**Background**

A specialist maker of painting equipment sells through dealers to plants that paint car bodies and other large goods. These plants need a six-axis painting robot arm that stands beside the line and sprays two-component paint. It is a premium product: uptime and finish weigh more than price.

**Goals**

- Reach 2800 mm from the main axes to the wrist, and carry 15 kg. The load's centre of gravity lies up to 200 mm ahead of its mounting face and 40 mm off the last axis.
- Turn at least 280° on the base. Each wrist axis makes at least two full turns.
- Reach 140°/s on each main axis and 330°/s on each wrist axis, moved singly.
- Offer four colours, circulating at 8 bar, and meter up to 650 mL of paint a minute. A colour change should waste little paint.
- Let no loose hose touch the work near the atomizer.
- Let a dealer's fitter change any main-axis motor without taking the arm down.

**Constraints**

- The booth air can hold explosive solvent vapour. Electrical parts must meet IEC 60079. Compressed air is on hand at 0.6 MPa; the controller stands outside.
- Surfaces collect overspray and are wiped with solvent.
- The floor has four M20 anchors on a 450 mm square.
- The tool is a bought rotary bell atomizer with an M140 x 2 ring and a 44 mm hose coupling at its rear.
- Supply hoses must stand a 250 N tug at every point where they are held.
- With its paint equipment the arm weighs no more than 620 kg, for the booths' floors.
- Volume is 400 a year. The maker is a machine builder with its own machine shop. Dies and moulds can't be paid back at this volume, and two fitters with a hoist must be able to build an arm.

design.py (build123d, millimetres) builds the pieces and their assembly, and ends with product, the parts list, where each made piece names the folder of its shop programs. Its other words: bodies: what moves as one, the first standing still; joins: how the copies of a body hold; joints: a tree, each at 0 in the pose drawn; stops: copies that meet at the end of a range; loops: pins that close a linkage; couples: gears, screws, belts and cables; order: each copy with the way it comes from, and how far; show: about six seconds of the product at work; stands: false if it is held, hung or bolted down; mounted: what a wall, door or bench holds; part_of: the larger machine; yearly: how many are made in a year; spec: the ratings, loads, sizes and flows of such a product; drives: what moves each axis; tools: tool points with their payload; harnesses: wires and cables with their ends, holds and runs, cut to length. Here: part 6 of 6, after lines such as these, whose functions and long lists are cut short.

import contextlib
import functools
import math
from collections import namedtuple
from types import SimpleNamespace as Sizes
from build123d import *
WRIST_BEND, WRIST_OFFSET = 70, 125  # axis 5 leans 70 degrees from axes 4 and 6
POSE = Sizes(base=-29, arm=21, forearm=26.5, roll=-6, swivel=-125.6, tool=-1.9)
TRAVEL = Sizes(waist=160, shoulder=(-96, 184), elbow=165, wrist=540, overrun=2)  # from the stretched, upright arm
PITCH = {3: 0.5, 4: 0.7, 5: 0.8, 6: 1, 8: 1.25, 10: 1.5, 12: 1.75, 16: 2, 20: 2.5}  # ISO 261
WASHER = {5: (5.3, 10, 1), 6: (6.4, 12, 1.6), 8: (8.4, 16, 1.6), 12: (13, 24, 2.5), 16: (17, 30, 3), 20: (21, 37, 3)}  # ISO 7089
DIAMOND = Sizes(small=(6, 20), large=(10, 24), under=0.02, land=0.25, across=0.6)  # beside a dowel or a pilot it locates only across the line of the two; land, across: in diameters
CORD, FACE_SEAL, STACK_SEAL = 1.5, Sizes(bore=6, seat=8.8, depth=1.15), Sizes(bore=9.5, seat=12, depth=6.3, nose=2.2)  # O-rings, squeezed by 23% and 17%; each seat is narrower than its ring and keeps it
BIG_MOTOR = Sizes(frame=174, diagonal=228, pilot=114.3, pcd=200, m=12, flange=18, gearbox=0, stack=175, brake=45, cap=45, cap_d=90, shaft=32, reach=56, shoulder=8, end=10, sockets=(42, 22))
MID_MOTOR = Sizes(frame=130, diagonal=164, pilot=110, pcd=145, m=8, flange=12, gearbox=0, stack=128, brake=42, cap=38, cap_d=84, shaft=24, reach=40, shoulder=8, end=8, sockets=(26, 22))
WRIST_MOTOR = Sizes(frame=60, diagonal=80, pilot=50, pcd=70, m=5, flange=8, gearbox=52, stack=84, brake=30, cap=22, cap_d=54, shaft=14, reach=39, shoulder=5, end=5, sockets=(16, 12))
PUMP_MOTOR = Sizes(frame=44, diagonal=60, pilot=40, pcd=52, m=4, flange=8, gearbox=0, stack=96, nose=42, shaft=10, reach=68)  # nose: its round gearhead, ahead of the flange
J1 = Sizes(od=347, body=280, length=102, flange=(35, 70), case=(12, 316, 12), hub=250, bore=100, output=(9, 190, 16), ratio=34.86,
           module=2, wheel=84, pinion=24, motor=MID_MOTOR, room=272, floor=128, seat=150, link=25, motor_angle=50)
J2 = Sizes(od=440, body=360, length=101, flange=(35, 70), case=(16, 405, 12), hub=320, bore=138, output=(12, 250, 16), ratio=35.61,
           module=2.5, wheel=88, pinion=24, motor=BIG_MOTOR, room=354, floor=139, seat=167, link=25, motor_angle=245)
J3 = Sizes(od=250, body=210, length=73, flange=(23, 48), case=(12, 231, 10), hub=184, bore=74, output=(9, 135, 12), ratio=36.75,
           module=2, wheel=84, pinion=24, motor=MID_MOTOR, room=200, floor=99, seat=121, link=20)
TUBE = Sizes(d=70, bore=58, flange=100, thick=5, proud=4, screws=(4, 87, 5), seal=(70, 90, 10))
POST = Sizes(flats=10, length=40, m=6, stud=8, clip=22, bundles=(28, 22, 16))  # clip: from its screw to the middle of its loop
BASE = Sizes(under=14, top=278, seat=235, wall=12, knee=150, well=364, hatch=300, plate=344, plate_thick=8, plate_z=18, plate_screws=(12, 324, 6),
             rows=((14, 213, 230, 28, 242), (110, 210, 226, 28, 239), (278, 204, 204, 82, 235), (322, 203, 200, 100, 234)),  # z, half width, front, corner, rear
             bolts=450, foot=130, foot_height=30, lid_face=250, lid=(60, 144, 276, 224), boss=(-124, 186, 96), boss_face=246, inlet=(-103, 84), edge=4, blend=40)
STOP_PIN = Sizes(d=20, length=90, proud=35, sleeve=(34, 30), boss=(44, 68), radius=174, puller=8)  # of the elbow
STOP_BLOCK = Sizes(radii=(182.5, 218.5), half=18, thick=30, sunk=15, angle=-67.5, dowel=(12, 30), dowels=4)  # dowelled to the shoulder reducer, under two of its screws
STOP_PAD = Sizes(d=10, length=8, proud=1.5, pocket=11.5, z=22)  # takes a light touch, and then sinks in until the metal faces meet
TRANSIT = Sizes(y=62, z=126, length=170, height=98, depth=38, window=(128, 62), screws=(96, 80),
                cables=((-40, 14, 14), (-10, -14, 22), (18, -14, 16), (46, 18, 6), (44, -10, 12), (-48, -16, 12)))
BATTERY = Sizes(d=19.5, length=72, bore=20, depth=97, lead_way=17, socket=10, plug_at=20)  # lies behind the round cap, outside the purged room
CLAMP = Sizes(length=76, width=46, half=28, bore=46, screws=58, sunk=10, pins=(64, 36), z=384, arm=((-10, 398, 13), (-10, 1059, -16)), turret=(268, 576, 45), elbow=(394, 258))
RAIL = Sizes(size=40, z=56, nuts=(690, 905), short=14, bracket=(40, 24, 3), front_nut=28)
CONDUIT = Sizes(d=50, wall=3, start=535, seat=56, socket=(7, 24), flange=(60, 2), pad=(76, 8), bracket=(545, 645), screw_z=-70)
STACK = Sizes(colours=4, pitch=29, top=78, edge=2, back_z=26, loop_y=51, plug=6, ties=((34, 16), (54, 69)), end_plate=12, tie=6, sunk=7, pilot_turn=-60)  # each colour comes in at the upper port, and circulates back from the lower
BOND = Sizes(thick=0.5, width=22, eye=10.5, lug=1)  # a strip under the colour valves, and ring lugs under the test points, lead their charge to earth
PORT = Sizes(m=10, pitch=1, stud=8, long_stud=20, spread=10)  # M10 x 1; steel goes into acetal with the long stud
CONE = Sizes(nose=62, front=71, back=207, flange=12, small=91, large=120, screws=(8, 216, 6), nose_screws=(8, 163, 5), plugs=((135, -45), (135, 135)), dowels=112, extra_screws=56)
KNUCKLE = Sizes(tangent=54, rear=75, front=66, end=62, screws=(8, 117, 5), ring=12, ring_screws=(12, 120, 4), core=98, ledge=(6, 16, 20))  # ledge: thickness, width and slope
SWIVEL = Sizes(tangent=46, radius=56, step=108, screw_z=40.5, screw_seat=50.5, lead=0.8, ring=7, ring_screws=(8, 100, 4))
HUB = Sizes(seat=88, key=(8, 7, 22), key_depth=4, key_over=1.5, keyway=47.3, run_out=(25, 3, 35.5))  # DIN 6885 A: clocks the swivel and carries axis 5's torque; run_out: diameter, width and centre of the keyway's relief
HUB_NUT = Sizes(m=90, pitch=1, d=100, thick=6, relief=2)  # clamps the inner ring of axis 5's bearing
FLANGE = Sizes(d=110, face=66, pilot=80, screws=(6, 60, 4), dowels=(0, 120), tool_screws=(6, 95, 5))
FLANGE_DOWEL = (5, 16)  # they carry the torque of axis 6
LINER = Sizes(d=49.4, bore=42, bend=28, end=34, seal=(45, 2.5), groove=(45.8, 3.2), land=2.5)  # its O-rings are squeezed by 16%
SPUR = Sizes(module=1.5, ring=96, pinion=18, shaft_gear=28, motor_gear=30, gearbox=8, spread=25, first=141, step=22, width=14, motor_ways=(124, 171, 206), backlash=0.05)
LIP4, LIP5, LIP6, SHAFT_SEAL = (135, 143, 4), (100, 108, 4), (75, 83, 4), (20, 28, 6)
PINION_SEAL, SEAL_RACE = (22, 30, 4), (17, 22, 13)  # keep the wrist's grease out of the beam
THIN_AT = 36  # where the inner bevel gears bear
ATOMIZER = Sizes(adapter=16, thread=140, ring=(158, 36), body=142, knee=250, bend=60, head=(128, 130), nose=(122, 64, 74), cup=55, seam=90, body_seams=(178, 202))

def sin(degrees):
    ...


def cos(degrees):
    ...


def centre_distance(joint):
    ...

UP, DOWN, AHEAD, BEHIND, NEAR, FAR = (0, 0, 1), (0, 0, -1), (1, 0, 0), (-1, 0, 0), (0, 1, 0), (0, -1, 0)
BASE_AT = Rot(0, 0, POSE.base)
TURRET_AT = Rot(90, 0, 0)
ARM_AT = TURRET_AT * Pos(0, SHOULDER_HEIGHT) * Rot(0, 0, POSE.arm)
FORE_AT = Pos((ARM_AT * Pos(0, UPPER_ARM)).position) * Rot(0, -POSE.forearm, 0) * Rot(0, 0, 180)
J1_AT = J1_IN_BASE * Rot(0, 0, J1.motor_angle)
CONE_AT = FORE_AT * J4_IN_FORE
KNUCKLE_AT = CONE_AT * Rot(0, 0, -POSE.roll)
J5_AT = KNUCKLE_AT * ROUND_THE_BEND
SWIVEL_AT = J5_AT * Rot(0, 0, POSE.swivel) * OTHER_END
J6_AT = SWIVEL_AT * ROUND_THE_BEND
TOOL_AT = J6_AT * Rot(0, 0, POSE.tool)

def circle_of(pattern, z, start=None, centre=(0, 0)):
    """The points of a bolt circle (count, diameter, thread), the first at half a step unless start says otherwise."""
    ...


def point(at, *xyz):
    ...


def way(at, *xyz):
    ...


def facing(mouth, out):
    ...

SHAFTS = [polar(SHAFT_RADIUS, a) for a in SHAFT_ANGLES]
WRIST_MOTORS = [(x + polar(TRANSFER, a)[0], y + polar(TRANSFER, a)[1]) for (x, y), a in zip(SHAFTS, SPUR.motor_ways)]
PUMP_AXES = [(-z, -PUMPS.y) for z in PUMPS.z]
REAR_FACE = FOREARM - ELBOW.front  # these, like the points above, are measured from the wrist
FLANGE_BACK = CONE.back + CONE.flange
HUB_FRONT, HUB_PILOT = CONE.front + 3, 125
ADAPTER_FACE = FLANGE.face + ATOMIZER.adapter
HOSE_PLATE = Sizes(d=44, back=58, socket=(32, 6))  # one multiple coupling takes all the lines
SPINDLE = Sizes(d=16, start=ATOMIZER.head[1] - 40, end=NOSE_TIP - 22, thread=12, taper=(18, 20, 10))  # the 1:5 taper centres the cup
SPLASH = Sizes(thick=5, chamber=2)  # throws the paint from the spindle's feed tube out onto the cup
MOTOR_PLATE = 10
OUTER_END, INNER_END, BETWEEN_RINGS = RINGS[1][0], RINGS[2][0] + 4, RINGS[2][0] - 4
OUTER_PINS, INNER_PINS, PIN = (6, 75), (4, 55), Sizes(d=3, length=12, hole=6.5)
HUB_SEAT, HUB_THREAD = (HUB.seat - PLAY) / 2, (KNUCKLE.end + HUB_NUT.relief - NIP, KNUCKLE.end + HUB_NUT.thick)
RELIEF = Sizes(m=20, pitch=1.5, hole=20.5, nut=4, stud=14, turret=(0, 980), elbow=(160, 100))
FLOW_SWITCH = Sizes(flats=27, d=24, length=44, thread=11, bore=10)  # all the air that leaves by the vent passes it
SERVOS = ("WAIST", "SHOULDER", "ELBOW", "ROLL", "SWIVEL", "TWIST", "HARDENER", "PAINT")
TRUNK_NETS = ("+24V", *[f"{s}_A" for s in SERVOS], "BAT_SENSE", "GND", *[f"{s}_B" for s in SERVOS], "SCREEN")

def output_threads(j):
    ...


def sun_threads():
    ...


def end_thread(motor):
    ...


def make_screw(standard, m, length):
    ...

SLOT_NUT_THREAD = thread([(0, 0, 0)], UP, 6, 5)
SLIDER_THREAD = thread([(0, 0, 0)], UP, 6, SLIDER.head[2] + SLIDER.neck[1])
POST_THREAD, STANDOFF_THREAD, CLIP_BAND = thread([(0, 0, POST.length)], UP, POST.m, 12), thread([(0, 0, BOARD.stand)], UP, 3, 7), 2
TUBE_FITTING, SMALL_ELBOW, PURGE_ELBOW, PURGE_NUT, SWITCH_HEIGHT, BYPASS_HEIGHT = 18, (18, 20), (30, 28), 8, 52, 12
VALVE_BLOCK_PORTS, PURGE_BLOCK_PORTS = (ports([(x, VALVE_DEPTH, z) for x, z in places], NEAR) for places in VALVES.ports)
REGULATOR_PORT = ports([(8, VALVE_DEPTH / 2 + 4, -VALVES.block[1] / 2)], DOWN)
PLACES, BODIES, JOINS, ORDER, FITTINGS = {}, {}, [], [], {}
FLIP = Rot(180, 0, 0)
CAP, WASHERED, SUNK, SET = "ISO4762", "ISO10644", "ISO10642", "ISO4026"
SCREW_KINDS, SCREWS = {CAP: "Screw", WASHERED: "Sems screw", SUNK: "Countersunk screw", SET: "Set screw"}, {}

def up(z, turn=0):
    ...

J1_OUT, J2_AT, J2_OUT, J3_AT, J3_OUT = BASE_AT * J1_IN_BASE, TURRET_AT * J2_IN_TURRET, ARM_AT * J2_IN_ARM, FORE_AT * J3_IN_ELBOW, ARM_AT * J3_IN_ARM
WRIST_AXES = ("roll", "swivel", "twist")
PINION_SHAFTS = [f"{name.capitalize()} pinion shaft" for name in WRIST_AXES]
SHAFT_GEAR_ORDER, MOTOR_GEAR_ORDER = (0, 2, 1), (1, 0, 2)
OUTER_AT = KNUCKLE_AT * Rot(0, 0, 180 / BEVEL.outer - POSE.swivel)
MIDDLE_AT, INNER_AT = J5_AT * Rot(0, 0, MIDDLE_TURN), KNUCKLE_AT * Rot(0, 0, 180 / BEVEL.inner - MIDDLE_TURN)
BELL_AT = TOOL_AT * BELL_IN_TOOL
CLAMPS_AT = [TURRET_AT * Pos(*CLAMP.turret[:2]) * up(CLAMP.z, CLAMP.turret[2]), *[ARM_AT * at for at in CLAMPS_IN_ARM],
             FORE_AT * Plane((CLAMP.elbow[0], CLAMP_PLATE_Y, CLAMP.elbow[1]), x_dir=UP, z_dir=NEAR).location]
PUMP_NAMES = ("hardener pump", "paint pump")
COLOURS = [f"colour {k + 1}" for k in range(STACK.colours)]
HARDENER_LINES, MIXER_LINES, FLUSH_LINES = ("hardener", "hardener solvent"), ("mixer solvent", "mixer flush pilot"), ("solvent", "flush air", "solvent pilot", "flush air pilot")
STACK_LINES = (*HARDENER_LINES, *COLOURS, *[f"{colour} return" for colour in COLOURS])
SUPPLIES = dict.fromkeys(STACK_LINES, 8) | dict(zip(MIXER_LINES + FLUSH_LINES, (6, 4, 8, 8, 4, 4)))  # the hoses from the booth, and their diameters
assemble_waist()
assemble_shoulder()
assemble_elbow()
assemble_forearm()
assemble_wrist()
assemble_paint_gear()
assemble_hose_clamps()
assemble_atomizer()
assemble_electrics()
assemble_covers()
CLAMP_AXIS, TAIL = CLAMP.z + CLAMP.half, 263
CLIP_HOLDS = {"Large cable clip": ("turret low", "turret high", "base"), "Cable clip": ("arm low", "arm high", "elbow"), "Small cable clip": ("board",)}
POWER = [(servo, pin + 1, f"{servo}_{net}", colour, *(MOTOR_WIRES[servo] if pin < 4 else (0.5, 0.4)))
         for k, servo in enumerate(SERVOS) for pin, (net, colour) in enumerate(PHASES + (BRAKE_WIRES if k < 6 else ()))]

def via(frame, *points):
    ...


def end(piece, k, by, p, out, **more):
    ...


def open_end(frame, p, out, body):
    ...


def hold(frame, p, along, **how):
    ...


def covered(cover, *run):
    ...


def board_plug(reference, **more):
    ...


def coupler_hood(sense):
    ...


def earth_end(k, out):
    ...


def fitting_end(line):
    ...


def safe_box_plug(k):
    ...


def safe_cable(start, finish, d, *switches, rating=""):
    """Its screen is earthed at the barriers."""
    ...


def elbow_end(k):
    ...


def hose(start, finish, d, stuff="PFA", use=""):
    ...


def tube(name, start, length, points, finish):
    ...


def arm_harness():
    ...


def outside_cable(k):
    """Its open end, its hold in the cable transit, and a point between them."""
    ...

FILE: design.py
def supply_harnesses():
    groups = {1: ("4x10 and 4x2.5 screened motor cable", lambda servo, pin: pin < 5 and servo in SERVOS[:2]), 2: ("24x0.75 screened motor cable", lambda servo, pin: pin < 5 and servo not in SERVOS[:2]),
              4: ("12x0.5 brake cable", lambda servo, pin: pin > 4)}
    power = {"name": "Motor supply", "after": "Purge elbow-1", "ends": {"coupler": coupler_hood(1)}, "holds": {}, "runs": [], "cables": []}
    for k, (kind, carries) in groups.items():
        power["ends"][f"cabinet {k}"], power["holds"][f"transit {k}"], middle = outside_cable(k)
        power["runs"].append([f"cabinet {k}", TAIL, middle, f"transit {k}", {1: 147, 2: 147, 4: 156}[k], "coupler"])
        cores = [(net, str(n + 1), f"{colour} {size} mm2", 0 if pin == 4 else amps) for n, (servo, pin, net, colour, size, amps) in enumerate(POWER) if carries(servo, pin)]
        power["cables"].append({"kind": kind, "d": TRANSIT.cables[k][2], "from": f"cabinet {k}", "to": "coupler", "cores": [[net, str(n + 1), *core] for n, (net, *core) in enumerate(cores)]})
    cabinet, transit, middle = outside_cable(0)
    signals = {"name": "Signals", "after": "Purge elbow-1", "ends": {"cabinet": cabinet, "board": board_plug("J9")}, "holds": {"transit": transit},
               "runs": [["cabinet", TAIL, middle, "transit", 180, *via(BASE_AT, (190, 10, 155)), "board"]],
               "cables": [{"kind": "20x0.25 screened twisted-pair cable", "d": TRANSIT.cables[0][2], "from": "cabinet", "to": "board",
                           "cores": [[net, str(k + 1), str(k + 1), "grey", 0.6 if net in ("+24V", "GND") else 0.01] for k, net in enumerate(TRUNK_NETS)]}]}
    cabinet, transit, middle = outside_cable(3)
    earth = {"name": "Earth", "after": "Purge elbow-1", "ends": {"cabinet": cabinet, "stud": earth_end(4, DOWN)}, "holds": {"transit": transit},
             "runs": [["cabinet", TAIL, middle, "transit", 345, *via(BASE_AT, (215, 114, 134), (180, 118, 85), (140, 80, 42), (98, 20, 38)), "stud"]], "wires": [["PE", "cabinet.1", "stud.1", "10 mm2 green-yellow"]]}
    cabinet, transit, middle = outside_cable(5)
    safe = {"name": "Purge monitor", "after": "Purge elbow-1", "ends": {"cabinet": cabinet, "box": safe_box_plug(0)}, "holds": {"transit": transit},
            "runs": [["cabinet", TAIL, middle, "transit", 106, "box"]], "cables": [safe_cable("cabinet", "box", TRANSIT.cables[5][2], "PRESSURE", "FLOW")]}
    return [power, signals, earth, safe]


def base_leads():
    lead = via(BASE_AT, (100, -122, 182), (70, -95, 178), (62, 0, 176), (62, 110, 172), (90, 140, 165), (122, 130, 155))
    battery = {"name": "Battery lead", "after": "Battery pack-1", "ends": {"unit": end("Battery socket", 1, "JST PH 2", (0, 0, -BATTERY.plug_at), DOWN), "board": board_plug("J10")},
               "runs": [["unit", 405, *lead, "board"]], "wires": [["BAT", "unit.1", "board.1", "AWG24 red", 0.01], ["GND", "unit.2", "board.2", "AWG24 black", 0.01]]}
    switch = {"name": "Pressure switch lead", "after": "Battery pack-1", "ends": {"unit": end("Pressure switch", 1, "lead", (0, 0, SWITCH_HEIGHT), UP), "box": safe_box_plug(1)},
              "runs": [["unit", 180, *via(BASE_AT, (128, -56, 100), (168, -50, 100), (192, -18, 82)), "box"]], "cables": [safe_cable("unit", "box", 4, "PRESSURE")]}
    return [battery, switch]


def bonding_lead(k, name, length, lean, out, *points):
    lug = end("Test point", k, "ring M10", (0, 0, -BOND.lug), UP, row=way(PLACES["Test point"][k - 1], *UP)) | {"out": way(FORE_AT, *out)}
    return {"name": name, "after": "Earth screw-3", "ends": {"stud": earth_end(1 + k, way(FORE_AT, cos(lean), 0, sin(lean))), "lug": lug}, "runs": [["stud", length, *via(FORE_AT, *points), "lug"]],
            "wires": [["PE", "stud.1", "lug.1", "1.5 mm2 PTFE flex green-yellow"]]}


CASCADE_CORES = (("CASCADE_24V", "brown", 1), ("CASCADE_0V", "blue", 1), ("CASCADE_SENSE", "white", 0.01), ("PE", "green-yellow", 0))
BREAKOUTS = {  # where the bundle parts on the forearm, and its way there
    "stack": ((640, 176, 193), (3, 0, -4)), "flush": ((690, 177, 211), (2, 0, -1)),
    "pilots": ((735, -10, 132), (-2, -3, -2)), "mouth": ((CONDUIT.start - 65, 0, 0), AHEAD),
}
FAN_OUT = {  # from each hold to the fittings that it serves: free length and way
    "stack": {
        "hardener": (182, (662, 163, 139), (642, 130, 96)),
        "hardener solvent": (176, (670, 166, 145), (663, 132, 101)),
        "colour 1": (154, (654, 158, 149), (653, 127, 108)),
        "colour 2": (157, (662, 158, 150), (675, 128, 110)),
        "colour 3": (167, (670, 159, 151), (695, 129, 111)),
        "colour 4": (186, (678, 159, 151), (715, 130, 113)),
        "colour 1 return": (179, (655, 158, 140), (654, 128, 88)),
        "colour 2 return": (182, (663, 158, 141), (675, 129, 89)),
        "colour 3 return": (190, (671, 159, 141), (695, 130, 91)),
        "colour 4 return": (209, (679, 159, 141), (715, 131, 92))},
    "flush": {
        "mixer solvent": (220, (746, 163, 167), (785, 134, 113)),
        "mixer flush pilot": (198, (736, 158, 169), (773, 128, 123)),
        "solvent": (270, (770, 167, 170), (835, 140, 116)),
        "flush air": (252, (765, 166, 175), (827, 137, 127)),
        "solvent pilot": (227, (750, 159, 170), (805, 130, 126)),
        "flush air pilot": (237, (750, 159, 164), (803, 130, 113))},
    "pilots": {
        "colour 1 pilot": (123, (703, -17, 112), (669, 0, 97)),
        "colour 2 pilot": (99, (712, -15, 112), (690, 3, 96)),
        "colour 3 pilot": (80, (721, -12, 112), (711, 6, 96)),
        "colour 4 pilot": (73, (731, -10, 112), (734, 7, 95)),
        "hardener pilot": (171, (684, -19, 118), (630, -3, 117)),
        "hardener solvent pilot": (144, (693, -18, 119), (648, -1, 117))},
    "rail": {
        "dump": (190, (495, 22, 90), (474, 30, 58), (500, 37, 30)),
        "dump pilot": (185, (508, 24, 84), (496, 29, 50), (520, 34, 14), (548, 41, 3))},
    "mouth": {
        "mixer out": (250, (430, 8, -6), (422, 34, -16), (470, 58, -12), (522, 92, 5)),
        "hardener bypass pilot": (175, (428, 8, -10), (405, 45, -26), (402, 85, -32)),
        "paint bypass pilot": (265, (428, 8, -14), (412, 45, -30), (420, 68, -70), (428, 72, -118), (433, 90, -140))},
}


# Paint: each colour circulates through its module and back to the booth; from there colour valve, gallery, regulator, paint pump (720 ml a minute), check insert, mixer, trigger valve, splash plate, cup.
# Hardener: its valve, its pump, check valve, mixer; a solvent valve behind it rinses that way. Each pump has a valve between outlet and inlet: a relief, and with its pilot an open bypass.
# The first flush module takes solvent and a pilot and rinses the mixer. The second has a solvent valve and an air valve, each with its pilot and check valve: in turns they scrub
# the gallery into its dump valve, and then regulator, bypass and turning pump, mixer and hose into the atomizer's dump valve, whose line goes back to the booth.
# The cup has a solvent line of its own. The turbine has bearing air and brake air, and a fibre reads its speed.
# Purge air: base, waist tube, turret, shoulder tube, upper arm, elbow tube, elbow housing, flow switch, vent. The purge time counts only while the flow switch is closed;
# after that the pressure switch must stay closed, which it does above 1 mbar.
def paint_hoses():
    pilots = [f"{name} pilot" for name in (*COLOURS, *HARDENER_LINES, "dump")]
    bypasses = {f"{name} bypass pilot": end("Pump relief valve", k + 1, "fitting", (0, 0, BYPASS_HEIGHT), UP) for k, name in enumerate(("hardener", "paint"))}
    holds = {name: hold(at, (0, 0, CLAMP.half), NEAR, by=f"Clamp half-{2 * k + 1}") for k, (name, at) in enumerate(zip(("turret", "arm low", "arm high", "elbow"), CLAMPS_AT))}
    holds |= {name: hold(FORE_AT, p, Vector(along).normalized()) for name, (p, along) in BREAKOUTS.items()}
    holds["rail"] = hold(FORE_AT, (550, 0, RAIL.z + RAIL.size / 2 + 15), BEHIND, tie="Rail-1")
    trunk = ["turret", 777, *via(TURRET_AT, (179, 669, 414), (82, 754, 422), (8, 858, 424), (-39, 978, 418), (-87, 1097, 413)),
             "arm low", 672, *via(ARM_AT, (-43, 542, CLAMP_AXIS), (-55, 772, CLAMP_AXIS), (-36, 946, CLAMP_AXIS)),
             "arm high", 884, *via(FORE_AT, (8, 414, -218), (6, 425, -94), (55, 431, 19), (137, 401, 103), (212, 318, 167), (289, 229, 225)), "elbow"]
    runs = [covered("white ties", *trunk),
            covered("white ties", "colour strand", 424, *via(TURRET_AT, (528, 378, 444), (448, 405, 438), (375, 447, 429), (320, 516, 417)), "turret"),
            covered("white ties", "service strand", 443, *via(TURRET_AT, (556, 372, 401), (488, 428, 404), (412, 474, 408), (337, 521, 411)), "turret"),
            ["elbow", 265, *via(FORE_AT, (483, 177, 257), (570, 176, 243)), "stack"], ["elbow", 303, *via(FORE_AT, (495, 177, 258), (595, 177, 246)), "flush"],
            covered("white ties", "elbow", 472, *via(FORE_AT, (488, 170, 253), (579, 149, 239), (664, 116, 216), (733, 63, 181)), "pilots"),
            covered("white ties", "pilots", 208, *via(FORE_AT, (690, -32, 104), (620, -14, 92)), "rail"),
            covered("white ties", "rail", 290, *via(FORE_AT, (450, -20, 93), (405, -42, 50), (428, -14, 8)), "mouth"),
            *[[start, length, *via(FORE_AT, *points), name] for start, group in FAN_OUT.items() for name, (length, *points) in group.items()],
            ["mouth", 1100, *via(KNUCKLE_AT, (0, 0, FLANGE_BACK), (0, 0, 60)), point(SWIVEL_AT, 0, 0, WRIST_OFFSET / 2), "atomizer"]]
    air = (("turbine air", 8), ("shaping air", 8), ("bearing air", 6), ("brake air", 4), ("the trigger pilot", 4), ("the cup wash pilot", 4), ("the dump pilot", 4))
    lines = [*[hose("colour strand" if name in STACK_LINES else "service strand", name, d) for name, d in SUPPLIES.items()], hose("colour strand", "dump", 8),
             *[hose("service strand", name, 4, "PU") for name in (*pilots, *bypasses)],
             *[hose("service strand", "atomizer", d, use=f"for {use}") for use, d in (("the dump", 8), ("the cup wash", 6))],
             *[hose("service strand", "atomizer", d, "PU", f"for {use}") for use, d in air], hose("mixer out", "atomizer", 6, use="with static mixer insert"),
             {"kind": "white plastic fibre for the turbine's speed pick-up", "d": 2.2, "from": "service strand", "to": "atomizer"},
             {"kind": "white 4x0.25 screened robot cable for the cascade and the atomizer's earth", "d": 5, "from": "service strand", "to": "atomizer",
              "cores": [[net, str(k + 1), str(k + 1), colour, amps] for k, (net, colour, amps) in enumerate(CASCADE_CORES)]}]
    # Below the turret's clamp the bundle parts in two strands, which are drawn as far as they turn with it. They go on into the booth's slack loop, which takes the waist's travel.
    ends = {"colour strand": open_end(TURRET_AT, (606, 346, 446), (-cos(26), sin(26), 0), "turret"),
            "service strand": open_end(TURRET_AT, (609, 300, 400), (-cos(65), sin(65), 0), "turret"),
            **{name: fitting_end(name) for name in (*SUPPLIES, *pilots, "dump", "mixer out")}, **bypasses,
            "atomizer": end("Atomizer body", 1, "fitting", (0, 0, HOSE_PLATE.back - HOSE_PLATE.socket[1]), DOWN)}
    return {"name": "Paint and air supply", "after": "Atomizer adapter-1", "ends": ends, "holds": holds, "runs": runs, "cables": lines}


HARNESSES = [
    arm_harness(), *supply_harnesses(), paint_hoses(), *base_leads(),
    bonding_lead(1, "Hardener test point earth", 155, 30, NEAR, (385, 146, 5), (425, 152, 34)), bonding_lead(2, "Paint test point earth", 145, -30, UP, (385, 142, -22), (425, 141, -10)),
    tube("Paint to pump", fitting_end("regulator out"), 400, via(FORE_AT, (905, 62, -32), (865, 78, -50), (762, 90, -66), (640, 104, -78)), fitting_end("paint pump in")),
    tube("Pump flush", fitting_end("mixer flush out"), 416, via(FORE_AT, (743, 136, 77), (681, 159, 60), (615, 162, 41), (548, 161, 23), (483, 159, 0)), elbow_end(3)),
    tube("Hardener to pump", fitting_end("hardener out"), 118, via(FORE_AT, (490, 54, 40)), elbow_end(1)),
    tube("Hardener to mixer", elbow_end(2), 122, via(FORE_AT, (480, 140, 16), (505, 114, -2)), end("Check valve", 1, "fitting", (0, 0, TUBE_FITTING), UP)),
]


# ---------------------------------------------------------------- the product
def made(material, finish, *names):
    return {name: {"folder": name.lower().replace(" ", "_"), "material": material, "finish": finish} for name in names}


def bought(name, finish, material, grams, *threads):
    entry = {"bought": name, "finish": finish, "material": material, "grams": grams}
    return entry | {"threads": [t for listed in threads for t in listed]} if threads else entry


def tapped(cut):
    return [{"male": False, "d": cut.d, "pitch": cut.pitch, "from": p, "to": point(facing(p, cut.out), 0, 0, -cut.depth)} for p in cut.mouths]


def on_axis(m, pitch, z0, z1, male=True):
    return [{"male": male, "d": m, "pitch": pitch, "from": (0, 0, z0), "to": (0, 0, z1)}]


def reducer_pieces(title, j, name, grams):
    return {f"{title} reducer case": bought(name, "#8d8d88 paint", "steel", grams[0]), f"{title} main bearing": bought(name, "steel", "steel", grams[1]),
            f"{title} reducer output": bought(name, "steel", "steel", grams[2], tapped(output_threads(j))),
            f"{title} sun gear": bought(name, "blackened steel", "steel", grams[3], tapped(sun_threads()))}


def motor_pieces(title, name, motor, grams):
    looks = {"stator": "black paint", "rotor": "steel", "brake": "black paint", "encoder": "#c0281e plastic"}
    threads = {} if motor.gearbox else {"rotor": [tapped(end_thread(motor))]}
    return {f"{title} {part}": bought(name, finish, "PBT-GF30" if part == "encoder" else "steel", g, *threads.get(part, ())) for (part, finish), g in zip(looks.items(), grams)}


def bearing_pieces(title, name, grams=None):
    return {f"{title} {which} ring": bought(name, "steel", "bearing steel 100Cr6", round(grams * share)) if grams else {"bought": name} for which, share in (("inner", 0.4), ("outer", 0.6))}


def sems_piece(m, length):
    grams = round(make_screw(WASHERED, m, length).volume * 0.00785, 1)
    return bought(f"socket cap screw M{m}x{length}, class 10.9, with captive plain washer", "blackened steel", "steel", grams, on_axis(m, PITCH[m], -WASHER[m][2], -length))


def seal_piece(size, grams):
    return bought("rotary shaft seal {} x {} x {}, FKM".format(*size), "black rubber", "rubber FKM", grams)


PEARL, STONE, GREY, WHITE, BLACK = "#c3c1b6 paint", "#9d9c96 paint", "#858683 paint", "#f1efe6 plastic", "#17181a plastic"
WRIST_SERVO = "AC servo gearmotor 0.6 kW 200 V 1.9 N m 4000 rpm with brake, absolute encoder and planetary gearbox 8:1"
PUMP_SERVO = "AC servo gearmotor 100 W 200 V 0.32 N m 3000 rpm with encoder, shaft seal and two-stage planetary gearhead 20:1"
GEAR_PUMP = "gear metering pump for paint, 4.8 cm3 a turn"
BELL = "rotary bell atomizer, 60 degree head, with air turbine motor 60000 rpm, air brake, optical speed pick-up, trigger, dump and cup wash valves and 24 V cascade"
BELL_CUP = "bell cup 55 with splash plate for the atomizer, 1:5 taper seat, balanced for 60000 rpm"
CABLE_TRANSIT = "Ex cable transit with split sealing modules"
PURGE_FITTING = "swivel elbow fitting M20x1.5 with brass nut, for 12 mm hose"
PORT_STUD, LONG_STUD = (on_axis(PORT.m, PORT.pitch, 0, -stud) for stud in (PORT.stud, PORT.long_stud))
ANCHOR_THREAD = on_axis(20, PITCH[20], 0, -BASE.foot_height - WASHER[20][2])
VALVE_STUD = on_axis(RELIEF.m, RELIEF.pitch, 0, -RELIEF.stud)
PIECES = {
    **made("cast iron", GREY, "Base"),
    **made("aluminium A356", STONE, "Neck flange", "Turret"),  # the foundry heat-treats all A356 to T6
    **made("aluminium A356", PEARL, "Upper arm", "Elbow housing", "Forearm", "Wrist housing", "Knuckle"),
    **made("aluminium A356", "aluminium", "Swivel"),
    **made("alloy steel 42CrMo4", "steel", "Centre wheel", "Shoulder wheel", "Motor pinion", "Shoulder pinion", "Shaft gear", "Motor gear", "Roll hub",
           "Swivel ring gear", "Twist ring gear", "Outer bevel tube", "Inner bevel tube", "Middle bevel", "Swivel hub", "Flange bevel", *PINION_SHAFTS, "Gear shaft", "Stop pin"),
    **made("steel C45", "steel", "Bevel sleeve", "Stop block", "Pump coupling", "Pinion washer", "Shoulder pinion washer", "Gear spacer", "Swivel nut", "Waist cable tube", "Shoulder cable tube", "Elbow cable tube"),
    **made("structural steel S355", "steel", "Drive tube"),
    **made("stainless spring steel 301", "stainless steel", "Outer bevel shim", "Middle bevel shim"),
    **made("stainless steel 303", "stainless steel", "Tool flange", "Swivel ring", "Flange ring", "Block bush"),
    **made("aluminium 6061-T6", "aluminium", "Nose ring", "Motor plate", "Clamp half", "Conduit collar"),
    **made("aluminium 6061-T6", "#1b1c1e paint", "Pump plate", "Atomizer adapter"),
    **made("aluminium 6063-T6", "aluminium", "Rail"),
    **made("aluminium 5052-H32", PEARL, "Shoulder cover", "Top cover", "Elbow cover"),
    **made("aluminium 5052-H32", STONE, "Turret cover"),
    **made("aluminium 5052-H32", "aluminium", "Floor plate", "Cable box lid", "Valve plate", "Board mast"),
    **made("stainless steel 304", "stainless steel", "Arm plate", "Clamp stand", "Turret bracket", "Clamp carrier", "Pump stay", "Rail bracket", "Colour earth strip"),
    **made("stainless steel 303", "stainless steel", "Stack end plate"),
    **made("structural steel S355", "blackened steel", "Elbow bracket", "Stop dog"),
    **made("mild steel S235", "blackened steel", "Conduit bracket"),
    **made("acetal (POM)", WHITE, "Paint block", "Mixer block"),
    **made("acetal (POM)", "#ddd5b4 plastic", "Pump sleeve"),
    **made("acetal (POM)", BLACK, "Colour module", "Hardener block"),
    **made("TPU", BLACK, "Stop buffer"),
    **made("PA12", WHITE, "Hose liner"),
    **made("PVC", "#6f7174 plastic", "Conduit"),
    **made("brass C360", "brass", "Zero mark"),
    **made("foam", "black rubber", "Floor gasket", "Lid gasket", "Turret gasket", "Shoulder gasket", "Top gasket", "Elbow gasket"),
    **made("card", "#6f7174 plastic", "Forearm gasket", "Wrist gasket"),
    **made("FR4", "green plastic", "Encoder board"),
    **made("aluminium 6061-T6", "#2b2a28 paint", "Colour manifold"),  # its passages are hard anodised
    **reducer_pieces("Waist", J1, "hollow cycloidal reducer 1960 N m, 34.86:1", (21000, 1100, 31800, 600)),
    **reducer_pieces("Shoulder", J2, "hollow cycloidal reducer 3136 N m, 35.61:1", (30500, 1400, 45600, 600)),
    **reducer_pieces("Elbow", J3, "hollow cycloidal reducer 980 N m, 36.75:1", (6900, 700, 10600, 600)),
    **motor_pieces("Axis motor", "AC servo motor 3 kW 200 V 9.8 N m 4000 rpm with brake and absolute encoder", MID_MOTOR, (7300, 2700, 1700, 300)),
    **motor_pieces("Shoulder motor", "AC servo motor 5.5 kW 200 V, 30 N m at 32 A up to 1750 rpm, 4000 rpm at most, with brake and absolute encoder", BIG_MOTOR, (16600, 7000, 5000, 400)),
    **motor_pieces("Wrist motor", WRIST_SERVO, WRIST_MOTOR, (1050, 400, 400, 80)),
    "Wrist gearbox": bought(WRIST_SERVO, "aluminium", "steel", 650),
    "Wrist gearbox output": bought(WRIST_SERVO, "steel", "steel", 380, tapped(end_thread(WRIST_MOTOR))),
    "Pump motor": bought(PUMP_SERVO, "black paint", "steel", 850),
    "Pump motor shaft": bought(PUMP_SERVO, "steel", "steel", 140),
    "Gear pump": bought(GEAR_PUMP, "#6b6252 paint", "stainless steel 420", 1150),
    "Pump shaft": bought(GEAR_PUMP, "steel", "stainless steel 420", 130),
    **bearing_pieces("Shaft bearing", "BEARING 6903"),
    "Needle bearing": bought("drawn cup needle bearing HK1212, 12 x 18 x 12", "steel", "bearing steel 100Cr6", 9),
    "Tail bearing": bought("closed needle bearing BK0810, 8 x 12 x 10", "steel", "bearing steel 100Cr6", 3.4),
    "Thrust washer": bought("hardened thrust washer AS0821, 8 x 21 x 1", "steel", "spring steel", 2.3),
    **bearing_pieces("Roll bearing", "crossed roller bearing 130 x 146 x 8", 180),
    **bearing_pieces("Swivel bearing", "crossed roller bearing 90 x 106 x 8", 120),
    **bearing_pieces("Flange bearing", "crossed roller bearing 70 x 86 x 8", 100),
    **bearing_pieces("Outer tube bearing", "thin section bearing 80 x 100 x 10, radial, 15 kN", 150),
    **bearing_pieces("Inner tube bearing", "thin section bearing 60 x 75 x 7, radial", 60),
    "Tube seal": seal_piece(TUBE.seal, 40), "Roll seal": seal_piece(LIP4, 14), "Swivel seal": seal_piece(LIP5, 10), "Flange seal": seal_piece(LIP6, 8),
    "Shaft seal": seal_piece(SHAFT_SEAL, 2), "Pinion seal": seal_piece(PINION_SEAL, 1.5),
    "Seal race": bought("hardened and ground seal race IR 17 x 22 x 13", "steel", "bearing steel 100Cr6", 15),
    "Liner O-ring": {"bought": "ORING {}x{}".format(*LINER.seal), "material": "rubber FKM"},
    "Pump O-ring": {"bought": f"ORING {PUMP_MOTOR.pilot}x{CORD}", "material": "rubber FKM"},
    "Sealing washer": bought("copper sealing washer DIN 7603 A 8 x 14 x 1", "copper", "copper", 0.9),
    "End washer": bought("extra large plain washer ISO 7094, 5.5 x 18 x 2", "zinc steel", "steel", 3.6),
    "Atomizer ring": bought(BELL, BLACK, "acetal (POM)", 240, on_axis(ATOMIZER.thread, 2, FLANGE.face + 2, ADAPTER_FACE + 8, False)),
    "Atomizer body": bought(BELL, BLACK, "acetal (POM)", 6200),
    "Atomizer nose": bought(BELL, "aluminium", "aluminium", 900),
    "Turbine rotor": bought(BELL, "steel", "steel", 280, on_axis(SPINDLE.d, 1, SPINDLE.end - SPINDLE.thread, SPINDLE.end)),
    "Bell cup": bought(BELL_CUP, "aluminium", "aluminium", 58, on_axis(SPINDLE.d, 1, 1 - SPINDLE.thread, SPLASH.thick, False)),
    "Splash plate": bought(BELL_CUP, "aluminium", "aluminium", 2, on_axis(SPINDLE.d, 1, 0, SPLASH.thick)),
    "Pump relief valve": bought("bypass cartridge M10x1 with sealed nose, opens at 12 bar or by its air pilot, for 4 mm pilot tube", WHITE, "acetal (POM)", 5, PORT_STUD),
    "Check insert": bought("press-in check valve for a 6 mm bore, opens at 0.3 bar", "stainless steel", "stainless steel 316", 1.8),
    "Gallery plug": bought("plastic screw plug M6 with hexagon head and sealing lip", WHITE, "acetal (POM)", 0.8, on_axis(STACK.plug, PITCH[STACK.plug], 0, -6)),
    "Test point": bought("paint pressure test point M10x1, 35 bar", BLACK, "stainless steel 316", 70, LONG_STUD),
    "Dust cap": bought("push-on dust cap 12", "#e3c81e plastic", "LDPE", 3),
    "Colour valve": bought("air-piloted colour valve, spring closed, M10x1, for 4 mm pilot tube", "stainless steel", "stainless steel 316", 42, LONG_STUD),
    "Check valve": bought("check valve fitting M10x1 for 6 mm tube, opens at 1 bar", WHITE, "acetal (POM)", 5, PORT_STUD),
    "Flush valve block": bought("air-piloted flush valve module with check valve, stackable, 3 ports M10x1", GREY, "aluminium", 560, tapped(VALVE_BLOCK_PORTS)),
    "Solvent and air block": bought("flush module with two air-piloted, spring-closed valves and a check valve in each inlet, stackable, 4 ports M10x1", GREY, "aluminium", 580, tapped(PURGE_BLOCK_PORTS)),
    "Pilot fitting": bought("tube fitting M10x1 for 4 mm tube", WHITE, "acetal (POM)", 3.5, PORT_STUD),
    "Paint regulator": bought("paint pressure regulator 1 to 8 bar, spring set, stackable", "stainless steel", "stainless steel 316", 900, tapped(REGULATOR_PORT)),
    "Hose fitting": bought("hose fitting M10x1 for 8 mm hose", WHITE, "acetal (POM)", 4, PORT_STUD),
    "Tube fitting": bought("tube fitting M10x1 for 6 mm tube", WHITE, "acetal (POM)", 4, PORT_STUD),
    "Angled fitting": bought("45 degree swivel elbow fitting M10x1 for 8 mm hose", "#d6d4d0 plastic", "acetal (POM)", 7, PORT_STUD),
    "Hose grommet": bought("plug grommet for a 44 mm pipe, bore 36", "black rubber", "rubber EPDM", 28),
    "Tube bush": bought("push-in conduit end bush with rounded mouth for a 58 mm bore", BLACK, "PA6", 13),
    "Face O-ring": {"bought": f"ORING {FACE_SEAL.bore}x{CORD}", "material": "rubber FKM"},
    "Stack O-ring": {"bought": f"ORING {STACK_SEAL.bore}x{CORD}", "material": "rubber FKM"},
    "Tube elbow": bought("swivel elbow fitting M10x1 for 6 mm tube", WHITE, "acetal (POM)", 7, PORT_STUD),
    "Purge elbow": bought(PURGE_FITTING, WHITE, "acetal (POM)", 28),
    "Purge nut": bought(PURGE_FITTING, "brass", "brass", 80, on_axis(20, 1.5, 0, -14)),
    "Battery cap": bought("Ex blanking plug M25x1.5 with square head and bonded seal", "zinc steel", "zinc", 480, on_axis(25, 1.5, 0, -15)),
    "Purge vent": bought("purge vent M20x1.5 with spark arrester, opens at 5 mbar", "stainless steel", "stainless steel 304", 110, VALVE_STUD),
    "Relief valve": bought("relief valve M20x1.5 with spark arrester, opens at 80 mbar", "stainless steel", "stainless steel 304", 110, VALVE_STUD),
    "Lock nut": bought("gland lock nut M20x1.5", "stainless steel", "stainless steel 304", 9, on_axis(RELIEF.m, RELIEF.pitch, 0, RELIEF.nut, False)),
    "Pressure switch": bought("differential pressure switch 0.5 to 50 mbar, 24 V 0.1 A, M10x1", BLACK, "PA6", 90, PORT_STUD),
    "Flow switch": bought("air flow switch, closes above 80 l a minute, reed contact 24 V 0.1 A, M20x1.5", "stainless steel", "stainless steel 304", 110,
                          on_axis(RELIEF.m, RELIEF.pitch, 0, FLOW_SWITCH.thread, False)),
    "Safe circuit box": bought("junction box for intrinsically safe circuits, one M12 and two M8 sockets, 30 V", "#2f6fc0 plastic", "PBT-GF30", 75),
    "Transit frame": bought(CABLE_TRANSIT, "aluminium", "aluminium", 700),
    "Transit modules": bought(CABLE_TRANSIT, "#2f6fc0 plastic", "rubber EPDM", 380),
    "Power coupler": bought("heavy-duty coupling housing, 44 contacts 40 A 400 V", "grey paint", "aluminium", 600),
    "Battery pack": bought("encoder backup battery pack 6 V 1.5 Ah with fuse, limiting resistor and two concentric end contacts, intrinsically safe", BLACK, "ABS", 40),
    "Battery socket": bought("potted gas-tight feed-through 30 V 1 A with two concentric sprung contacts and a JST PH socket", BLACK, "PBT-GF30", 7),
    "Cable post": bought("male-female hexagon standoff M6 x 40", "zinc steel", "steel", 26, on_axis(POST.m, PITCH[POST.m], 0, -POST.stud), tapped(POST_THREAD)),
    **{name: bought(f"cushioned steel cable clip with hand latch for a {d} mm bundle, M6 eye", "zinc steel", "steel", grams) for name, d, grams in zip(CLIP_HOLDS, POST.bundles, (18, 15, 13))},
    "Board standoff": bought("male-female hexagon standoff M3 x 10", "brass", "brass", 2, on_axis(3, 0.5, 0, -4.5), tapped(STANDOFF_THREAD)),
    "Grease plug": bought("screw plug DIN908 M10x1", "zinc steel", "steel", 7, on_axis(10, 1, 0, -8)),
    "Drain plug": bought("flush screw plug DIN906 M10x1", "zinc steel", "steel", 4, PORT_STUD),
    "Wrist grease plug": bought("screw plug DIN908 M12x1.5", "zinc steel", "steel", 13, on_axis(12, 1.5, 0, -12)),
    "Core plug": bought("core plug DIN443 25", "zinc steel", "steel", 8),
    "Slot nut": bought("T-slot nut for profile, slot 8, M6", "zinc steel", "steel", 10, tapped(SLOT_NUT_THREAD)),
    "Slot slider": bought("T-slot slider for profile, slot 8, M6, steel with acetal runners", "zinc steel", "steel", 13, tapped(SLIDER_THREAD)),
    "Spring pin": bought("slotted spring pin ISO 8752 5 x 22", "blackened steel", "spring steel", 2),
    "Shaft key": bought("parallel key DIN6885 A 5 x 5 x 20", "steel", "steel C45", 3.7),
    "Circlip": bought("shaft circlip DIN 471 17 x 1", "blackened steel", "spring steel", 0.9) | {"flexible": True},
    "Dowel": {"bought": "ISO2338 6x20"},
    **{name: bought("hardened diamond locating pin {} x {}, shank p6, head f7".format(*size), "steel", "bearing steel 100Cr6", grams)
       for name, size, grams in (("Diamond pin", DIAMOND.small, 3.4), ("Joint dowel", DIAMOND.large, 11))},
    "Flange dowel": {"bought": "ISO2338 {}x{}".format(*FLANGE_DOWEL)},
    "Hub key": bought("parallel key DIN6885 A {} x {} x {}".format(*HUB.key), "steel", "steel C45", 9),
    "Stop sleeve": bought("polyurethane buffer sleeve 20 x {} x {}, 90 Shore A".format(*STOP_PIN.sleeve), "black rubber", "TPU", 21),
    "Stop pad": bought(f"polyurethane buffer pad {STOP_PAD.d} x {STOP_PAD.length}, 90 Shore A", "black rubber", "TPU", 0.8),
    "Stop dowel": bought("hardened dowel pin ISO 8734 {} x {}".format(*STOP_BLOCK.dowel), "steel", "bearing steel 100Cr6", 26),
    "Drive pin": bought("hardened dowel pin ISO 8734 3 x 12", "steel", "bearing steel 100Cr6", 0.7),
    "Earth screw": {"bought": "ISO4762 M6x8"},
    "Clinch nut": {"bought": "CLINCH M6", "finish": "stainless steel", "material": "hardened stainless steel A286"},  # the grade for stainless sheet, up to 90 HRB
    "Floor bolt": bought("anchor bolt M20 with socket head", "blackened steel", "steel", 175, ANCHOR_THREAD) | {"hosted": True},  # M20 x 60; the 27 that go into the booth's floor aren't drawn
    **{f"Washer M{m}": {"bought": f"ISO7089 M{m}"} for m in (6, 20)},
    **{name: sems_piece(m, length) for name, (standard, m, length) in SCREWS.items() if standard == WASHERED},
    **{name: {"bought": "{} M{}x{}".format(*size)} | ({"finish": "zinc steel"} if "Cover" in name else {}) for name, size in SCREWS.items() if size[0] != WASHERED},
}
PIECES["Swivel hub"]["threads"] = on_axis(HUB_NUT.m, HUB_NUT.pitch, *HUB_THREAD)
PIECES["Swivel nut"]["threads"] = on_axis(HUB_NUT.m, HUB_NUT.pitch, KNUCKLE.end, HUB_THREAD[1], False)


def hinge(name, on, moves, frame, limits=None):
    joint = {"name": name, "type": "hinge", "on": on, "moves": moves, "at": tuple(frame.position), "axis": way(frame, *UP)}
    return joint | {"range": limits} if limits else joint


def wrist_axis(name, on, moves, frame):
    """The three axes' turns add up in the hoses, so the controller keeps their sum within one axis's travel: each has all of it while it runs alone."""
    return hinge(name, on, moves, frame, [-TRAVEL.wrist, TRAVEL.wrist]) | {"after": {other: 0 for other in AXES if other != name}}


def gearing(follows, drive, ratio, follower, driver, **more):
    return {"follows": follows, "drive": drive, "ratio": ratio, "between": [follower, driver], **more}


def driving_pin(first, second, frame, pattern, z):
    return {"between": [first, second], "at": point(frame, *circle_of(pattern, z)[0]), "axis": way(frame, *UP)}


AXES = ("waist", "shoulder", "elbow", *WRIST_AXES)
ELBOW_BEND = 90 + POSE.forearm - POSE.arm
JOINTS = [
    hinge("waist", "base", "turret", J1_AT, [s * TRAVEL.waist + POSE.base for s in (-1, 1)]),
    hinge("shoulder", "turret", "upper arm", J2_OUT * FLIP, [limit - POSE.arm for limit in TRAVEL.shoulder]),
    hinge("elbow", "upper arm", "forearm", J3_OUT * FLIP, [s * TRAVEL.elbow - ELBOW_BEND for s in (-1, 1)]),
    wrist_axis("roll", "forearm", "knuckle", CONE_AT * up(CONE.front)),
    wrist_axis("swivel", "knuckle", "swivel", J5_AT * up(KNUCKLE.end)),
    wrist_axis("twist", "swivel", "flange", J6_AT * up(SWIVEL.tangent)),
    hinge("bell", "flange", "bell", BELL_AT * up(SPINDLE.start)),
    hinge("outer tube", "knuckle", "outer tube", CONE_AT * up(HUB_FRONT)),
    hinge("inner tube", "knuckle", "inner tube", CONE_AT * up(THIN_AT)),
    hinge("swivel gear", "forearm", "swivel gear", CONE_AT * up(OUTER_END)),
    hinge("twist gear", "forearm", "twist gear", CONE_AT * up(CONE.back)),
    hinge("first middle bevel", "knuckle", "first middle bevel", J5_AT * up(THIN_AT)),
    hinge("second middle bevel", "swivel", "second middle bevel", SWIVEL_AT * up(THIN_AT)),
    *[hinge(name, "forearm", name, CONE_AT * Pos(*p, REAR_FACE)) for name, p in zip(PUMP_NAMES, PUMP_AXES)],
]

STOPS = [{"joint": joint["name"], "at": limit + sense * TRAVEL.overrun, "between": [hard, soft]} for joint, hard, softs in
         zip(JOINTS, ("Stop dog-1", "Upper arm-1", "Elbow housing-1"), (("Stop buffer-2", "Stop buffer-1"), ("Stop pad-2", "Stop pad-1"), ("Stop sleeve-1", "Stop sleeve-1")))
         for sense, limit, soft in zip((-1, 1), joint["range"], softs)]
LOOPS = [driving_pin("outer tube", "swivel gear", OUTER_AT, OUTER_PINS, OUTER_END), driving_pin("inner tube", "twist gear", INNER_AT, INNER_PINS, INNER_END),
         driving_pin("second middle bevel", "first middle bevel", MIDDLE_AT, INNER_PINS, WRIST_OFFSET / 2)]
COUPLES = [gearing("outer tube", "swivel", -1, "Outer bevel tube-1", "Swivel hub-1"), gearing("second middle bevel", "twist", -1, "Middle bevel-2", "Flange bevel-1"),
           gearing("inner tube", "first middle bevel", -1, "Inner bevel tube-1", "Middle bevel-1")]
for name, j, at, body, sense, wheel, pinion in (("waist", J1, J1_AT, "turret", 1, "Centre wheel-1", "Motor pinion-1"),
                                                ("shoulder", J2, J2_AT, "turret", 1, "Shoulder wheel-1", "Shoulder pinion-1"),
                                                ("elbow", J3, J3_AT, "forearm", -1, "Centre wheel-2", "Motor pinion-2")):
    JOINTS += [hinge(f"{name} sun", body, f"{name} sun", at * up(j.length)), hinge(f"{name} rotor", body, f"{name} rotor", at * Pos(centre_distance(j), 0, j.seat))]
    COUPLES += [gearing(f"{name} sun", name, sense * j.ratio, f"{name.capitalize()} sun gear-1", f"{name.capitalize()} reducer output-1", unit=True),
                gearing(f"{name} rotor", f"{name} sun", -j.wheel / j.pinion, pinion, wheel)]
for k, (name, driver, ring_gear_copy) in enumerate(zip(WRIST_AXES, ("roll", "swivel gear", "twist gear"), ("Roll hub-1", "Swivel ring gear-1", "Twist ring gear-1"))):
    JOINTS += [hinge(f"{name} shaft", "forearm", f"{name} shaft", CONE_AT * Pos(*SHAFTS[k], CONE.back)),
               *[hinge(f"{name} {part}", "forearm", f"{name} {part}", CONE_AT * Pos(*WRIST_MOTORS[k], REAR_FACE + MOTOR_PLATE)) for part in ("gearbox", "rotor")]]
    COUPLES += [gearing(f"{name} shaft", driver, -SPUR.ring / SPUR.pinion, f"{PINION_SHAFTS[k]}-1", ring_gear_copy),
                gearing(f"{name} gearbox", f"{name} shaft", -SPUR.shaft_gear / SPUR.motor_gear, f"Motor gear-{MOTOR_GEAR_ORDER.index(k) + 1}", f"Shaft gear-{SHAFT_GEAR_ORDER.index(k) + 1}"),
                gearing(f"{name} rotor", f"{name} gearbox", SPUR.gearbox, f"Wrist motor rotor-{k + 1}", f"Wrist gearbox output-{k + 1}", unit=True)]


def servo(joint, motor, copy, rated, peak, speed, **more):
    return {"joint": joint, "by": [f"{motor} stator-{copy}", f"{motor} rotor-{copy}"], "rated": rated, "peak": peak, "speed": speed, "brake": True, **more}


def in_fitting(line):
    piece, k, mouth = FITTINGS[line]
    return point(PLACES[piece][k - 1] * mouth, 0, 0, -2)


def stroke(seconds, *angles):
    return {"move": dict(zip((*AXES, "bell", *PUMP_NAMES), angles)), "seconds": seconds}


product = {
    "name": "Six-axis painting robot",
    "yearly": 400,
    "pieces": PIECES,
    "bodies": BODIES,
    "joins": JOINS,  # dowels, spring pins, lip seals, clinch nuts and dust caps are drawn without the oversize that holds them
    "joints": JOINTS,
    "stops": STOPS,
    "loops": LOOPS,
    "couples": COUPLES,
    "drives": [  # the shoulder gives its rated torque up to 80 degrees a second, and half of it at its top speed
        servo("waist", "Axis motor", 1, 950, 2850, 160), servo("shoulder", "Shoulder motor", 1, 3130, 7800, 160), servo("elbow", "Axis motor", 2, 980, 2450, 160),
        servo("roll", "Wrist motor", 1, 68, 200, 375), servo("swivel", "Wrist motor", 2, 65, 190, 430, **{"with": "roll"}),
        servo("twist", "Wrist motor", 3, 62, 120, 545, **{"with": "swivel"}),  # this motor turns with roll as well
        {"joint": "bell", "by": ["Atomizer body-1", "Turbine rotor-1"], "rated": 0.05, "peak": 0.1, "speed": 360000},
        *[{"joint": name, "by": [f"Pump motor-{k + 1}", f"Pump motor shaft-{k + 1}"], "rated": 5, "peak": 12, "speed": 900} for k, name in enumerate(PUMP_NAMES)],
    ],
    "tools": [{"on": "Tool flange-1", "at": point(TOOL_AT, 0, 0, FLANGE.face), "payload_kg": 15}],
    "order": ORDER,
    "show": [
        stroke(1.2, 50, 8, -12, 25, 20, -30, 720, 60, 180),
        stroke(1.8, -115, 22, -34, -25, 45, 40, 1800, 150, 450),
        stroke(1.6, 30, 38, -52, 30, 70, -45, 2760, 230, 690),
        stroke(1.4, 0, 0, 0, 0, 0, 0, 3600, 300, 900),
    ],
    "harnesses": HARNESSES,
    "stands": False,
    "mounted": ["Base-1"],
    "part_of": "paint booth",
    "spec": {
        "grams": 530000 + 8000 + 12000,
        "loads": [{"on": f"Clamp half-{2 * k + 2}", "newtons": 250, "way": way(at, *UP), "at": point(at, 0, 0, 2 * CLAMP.half)} for k, at in enumerate(CLAMPS_AT)],  # a tug on the hoses
        "flows": [{"of": "paint", "bar": 8, "in": in_fitting(colour), "out": in_fitting(f"{colour} return"), "bore": 3} for colour in COLOURS],  # the circulation past each shut valve
    },
}
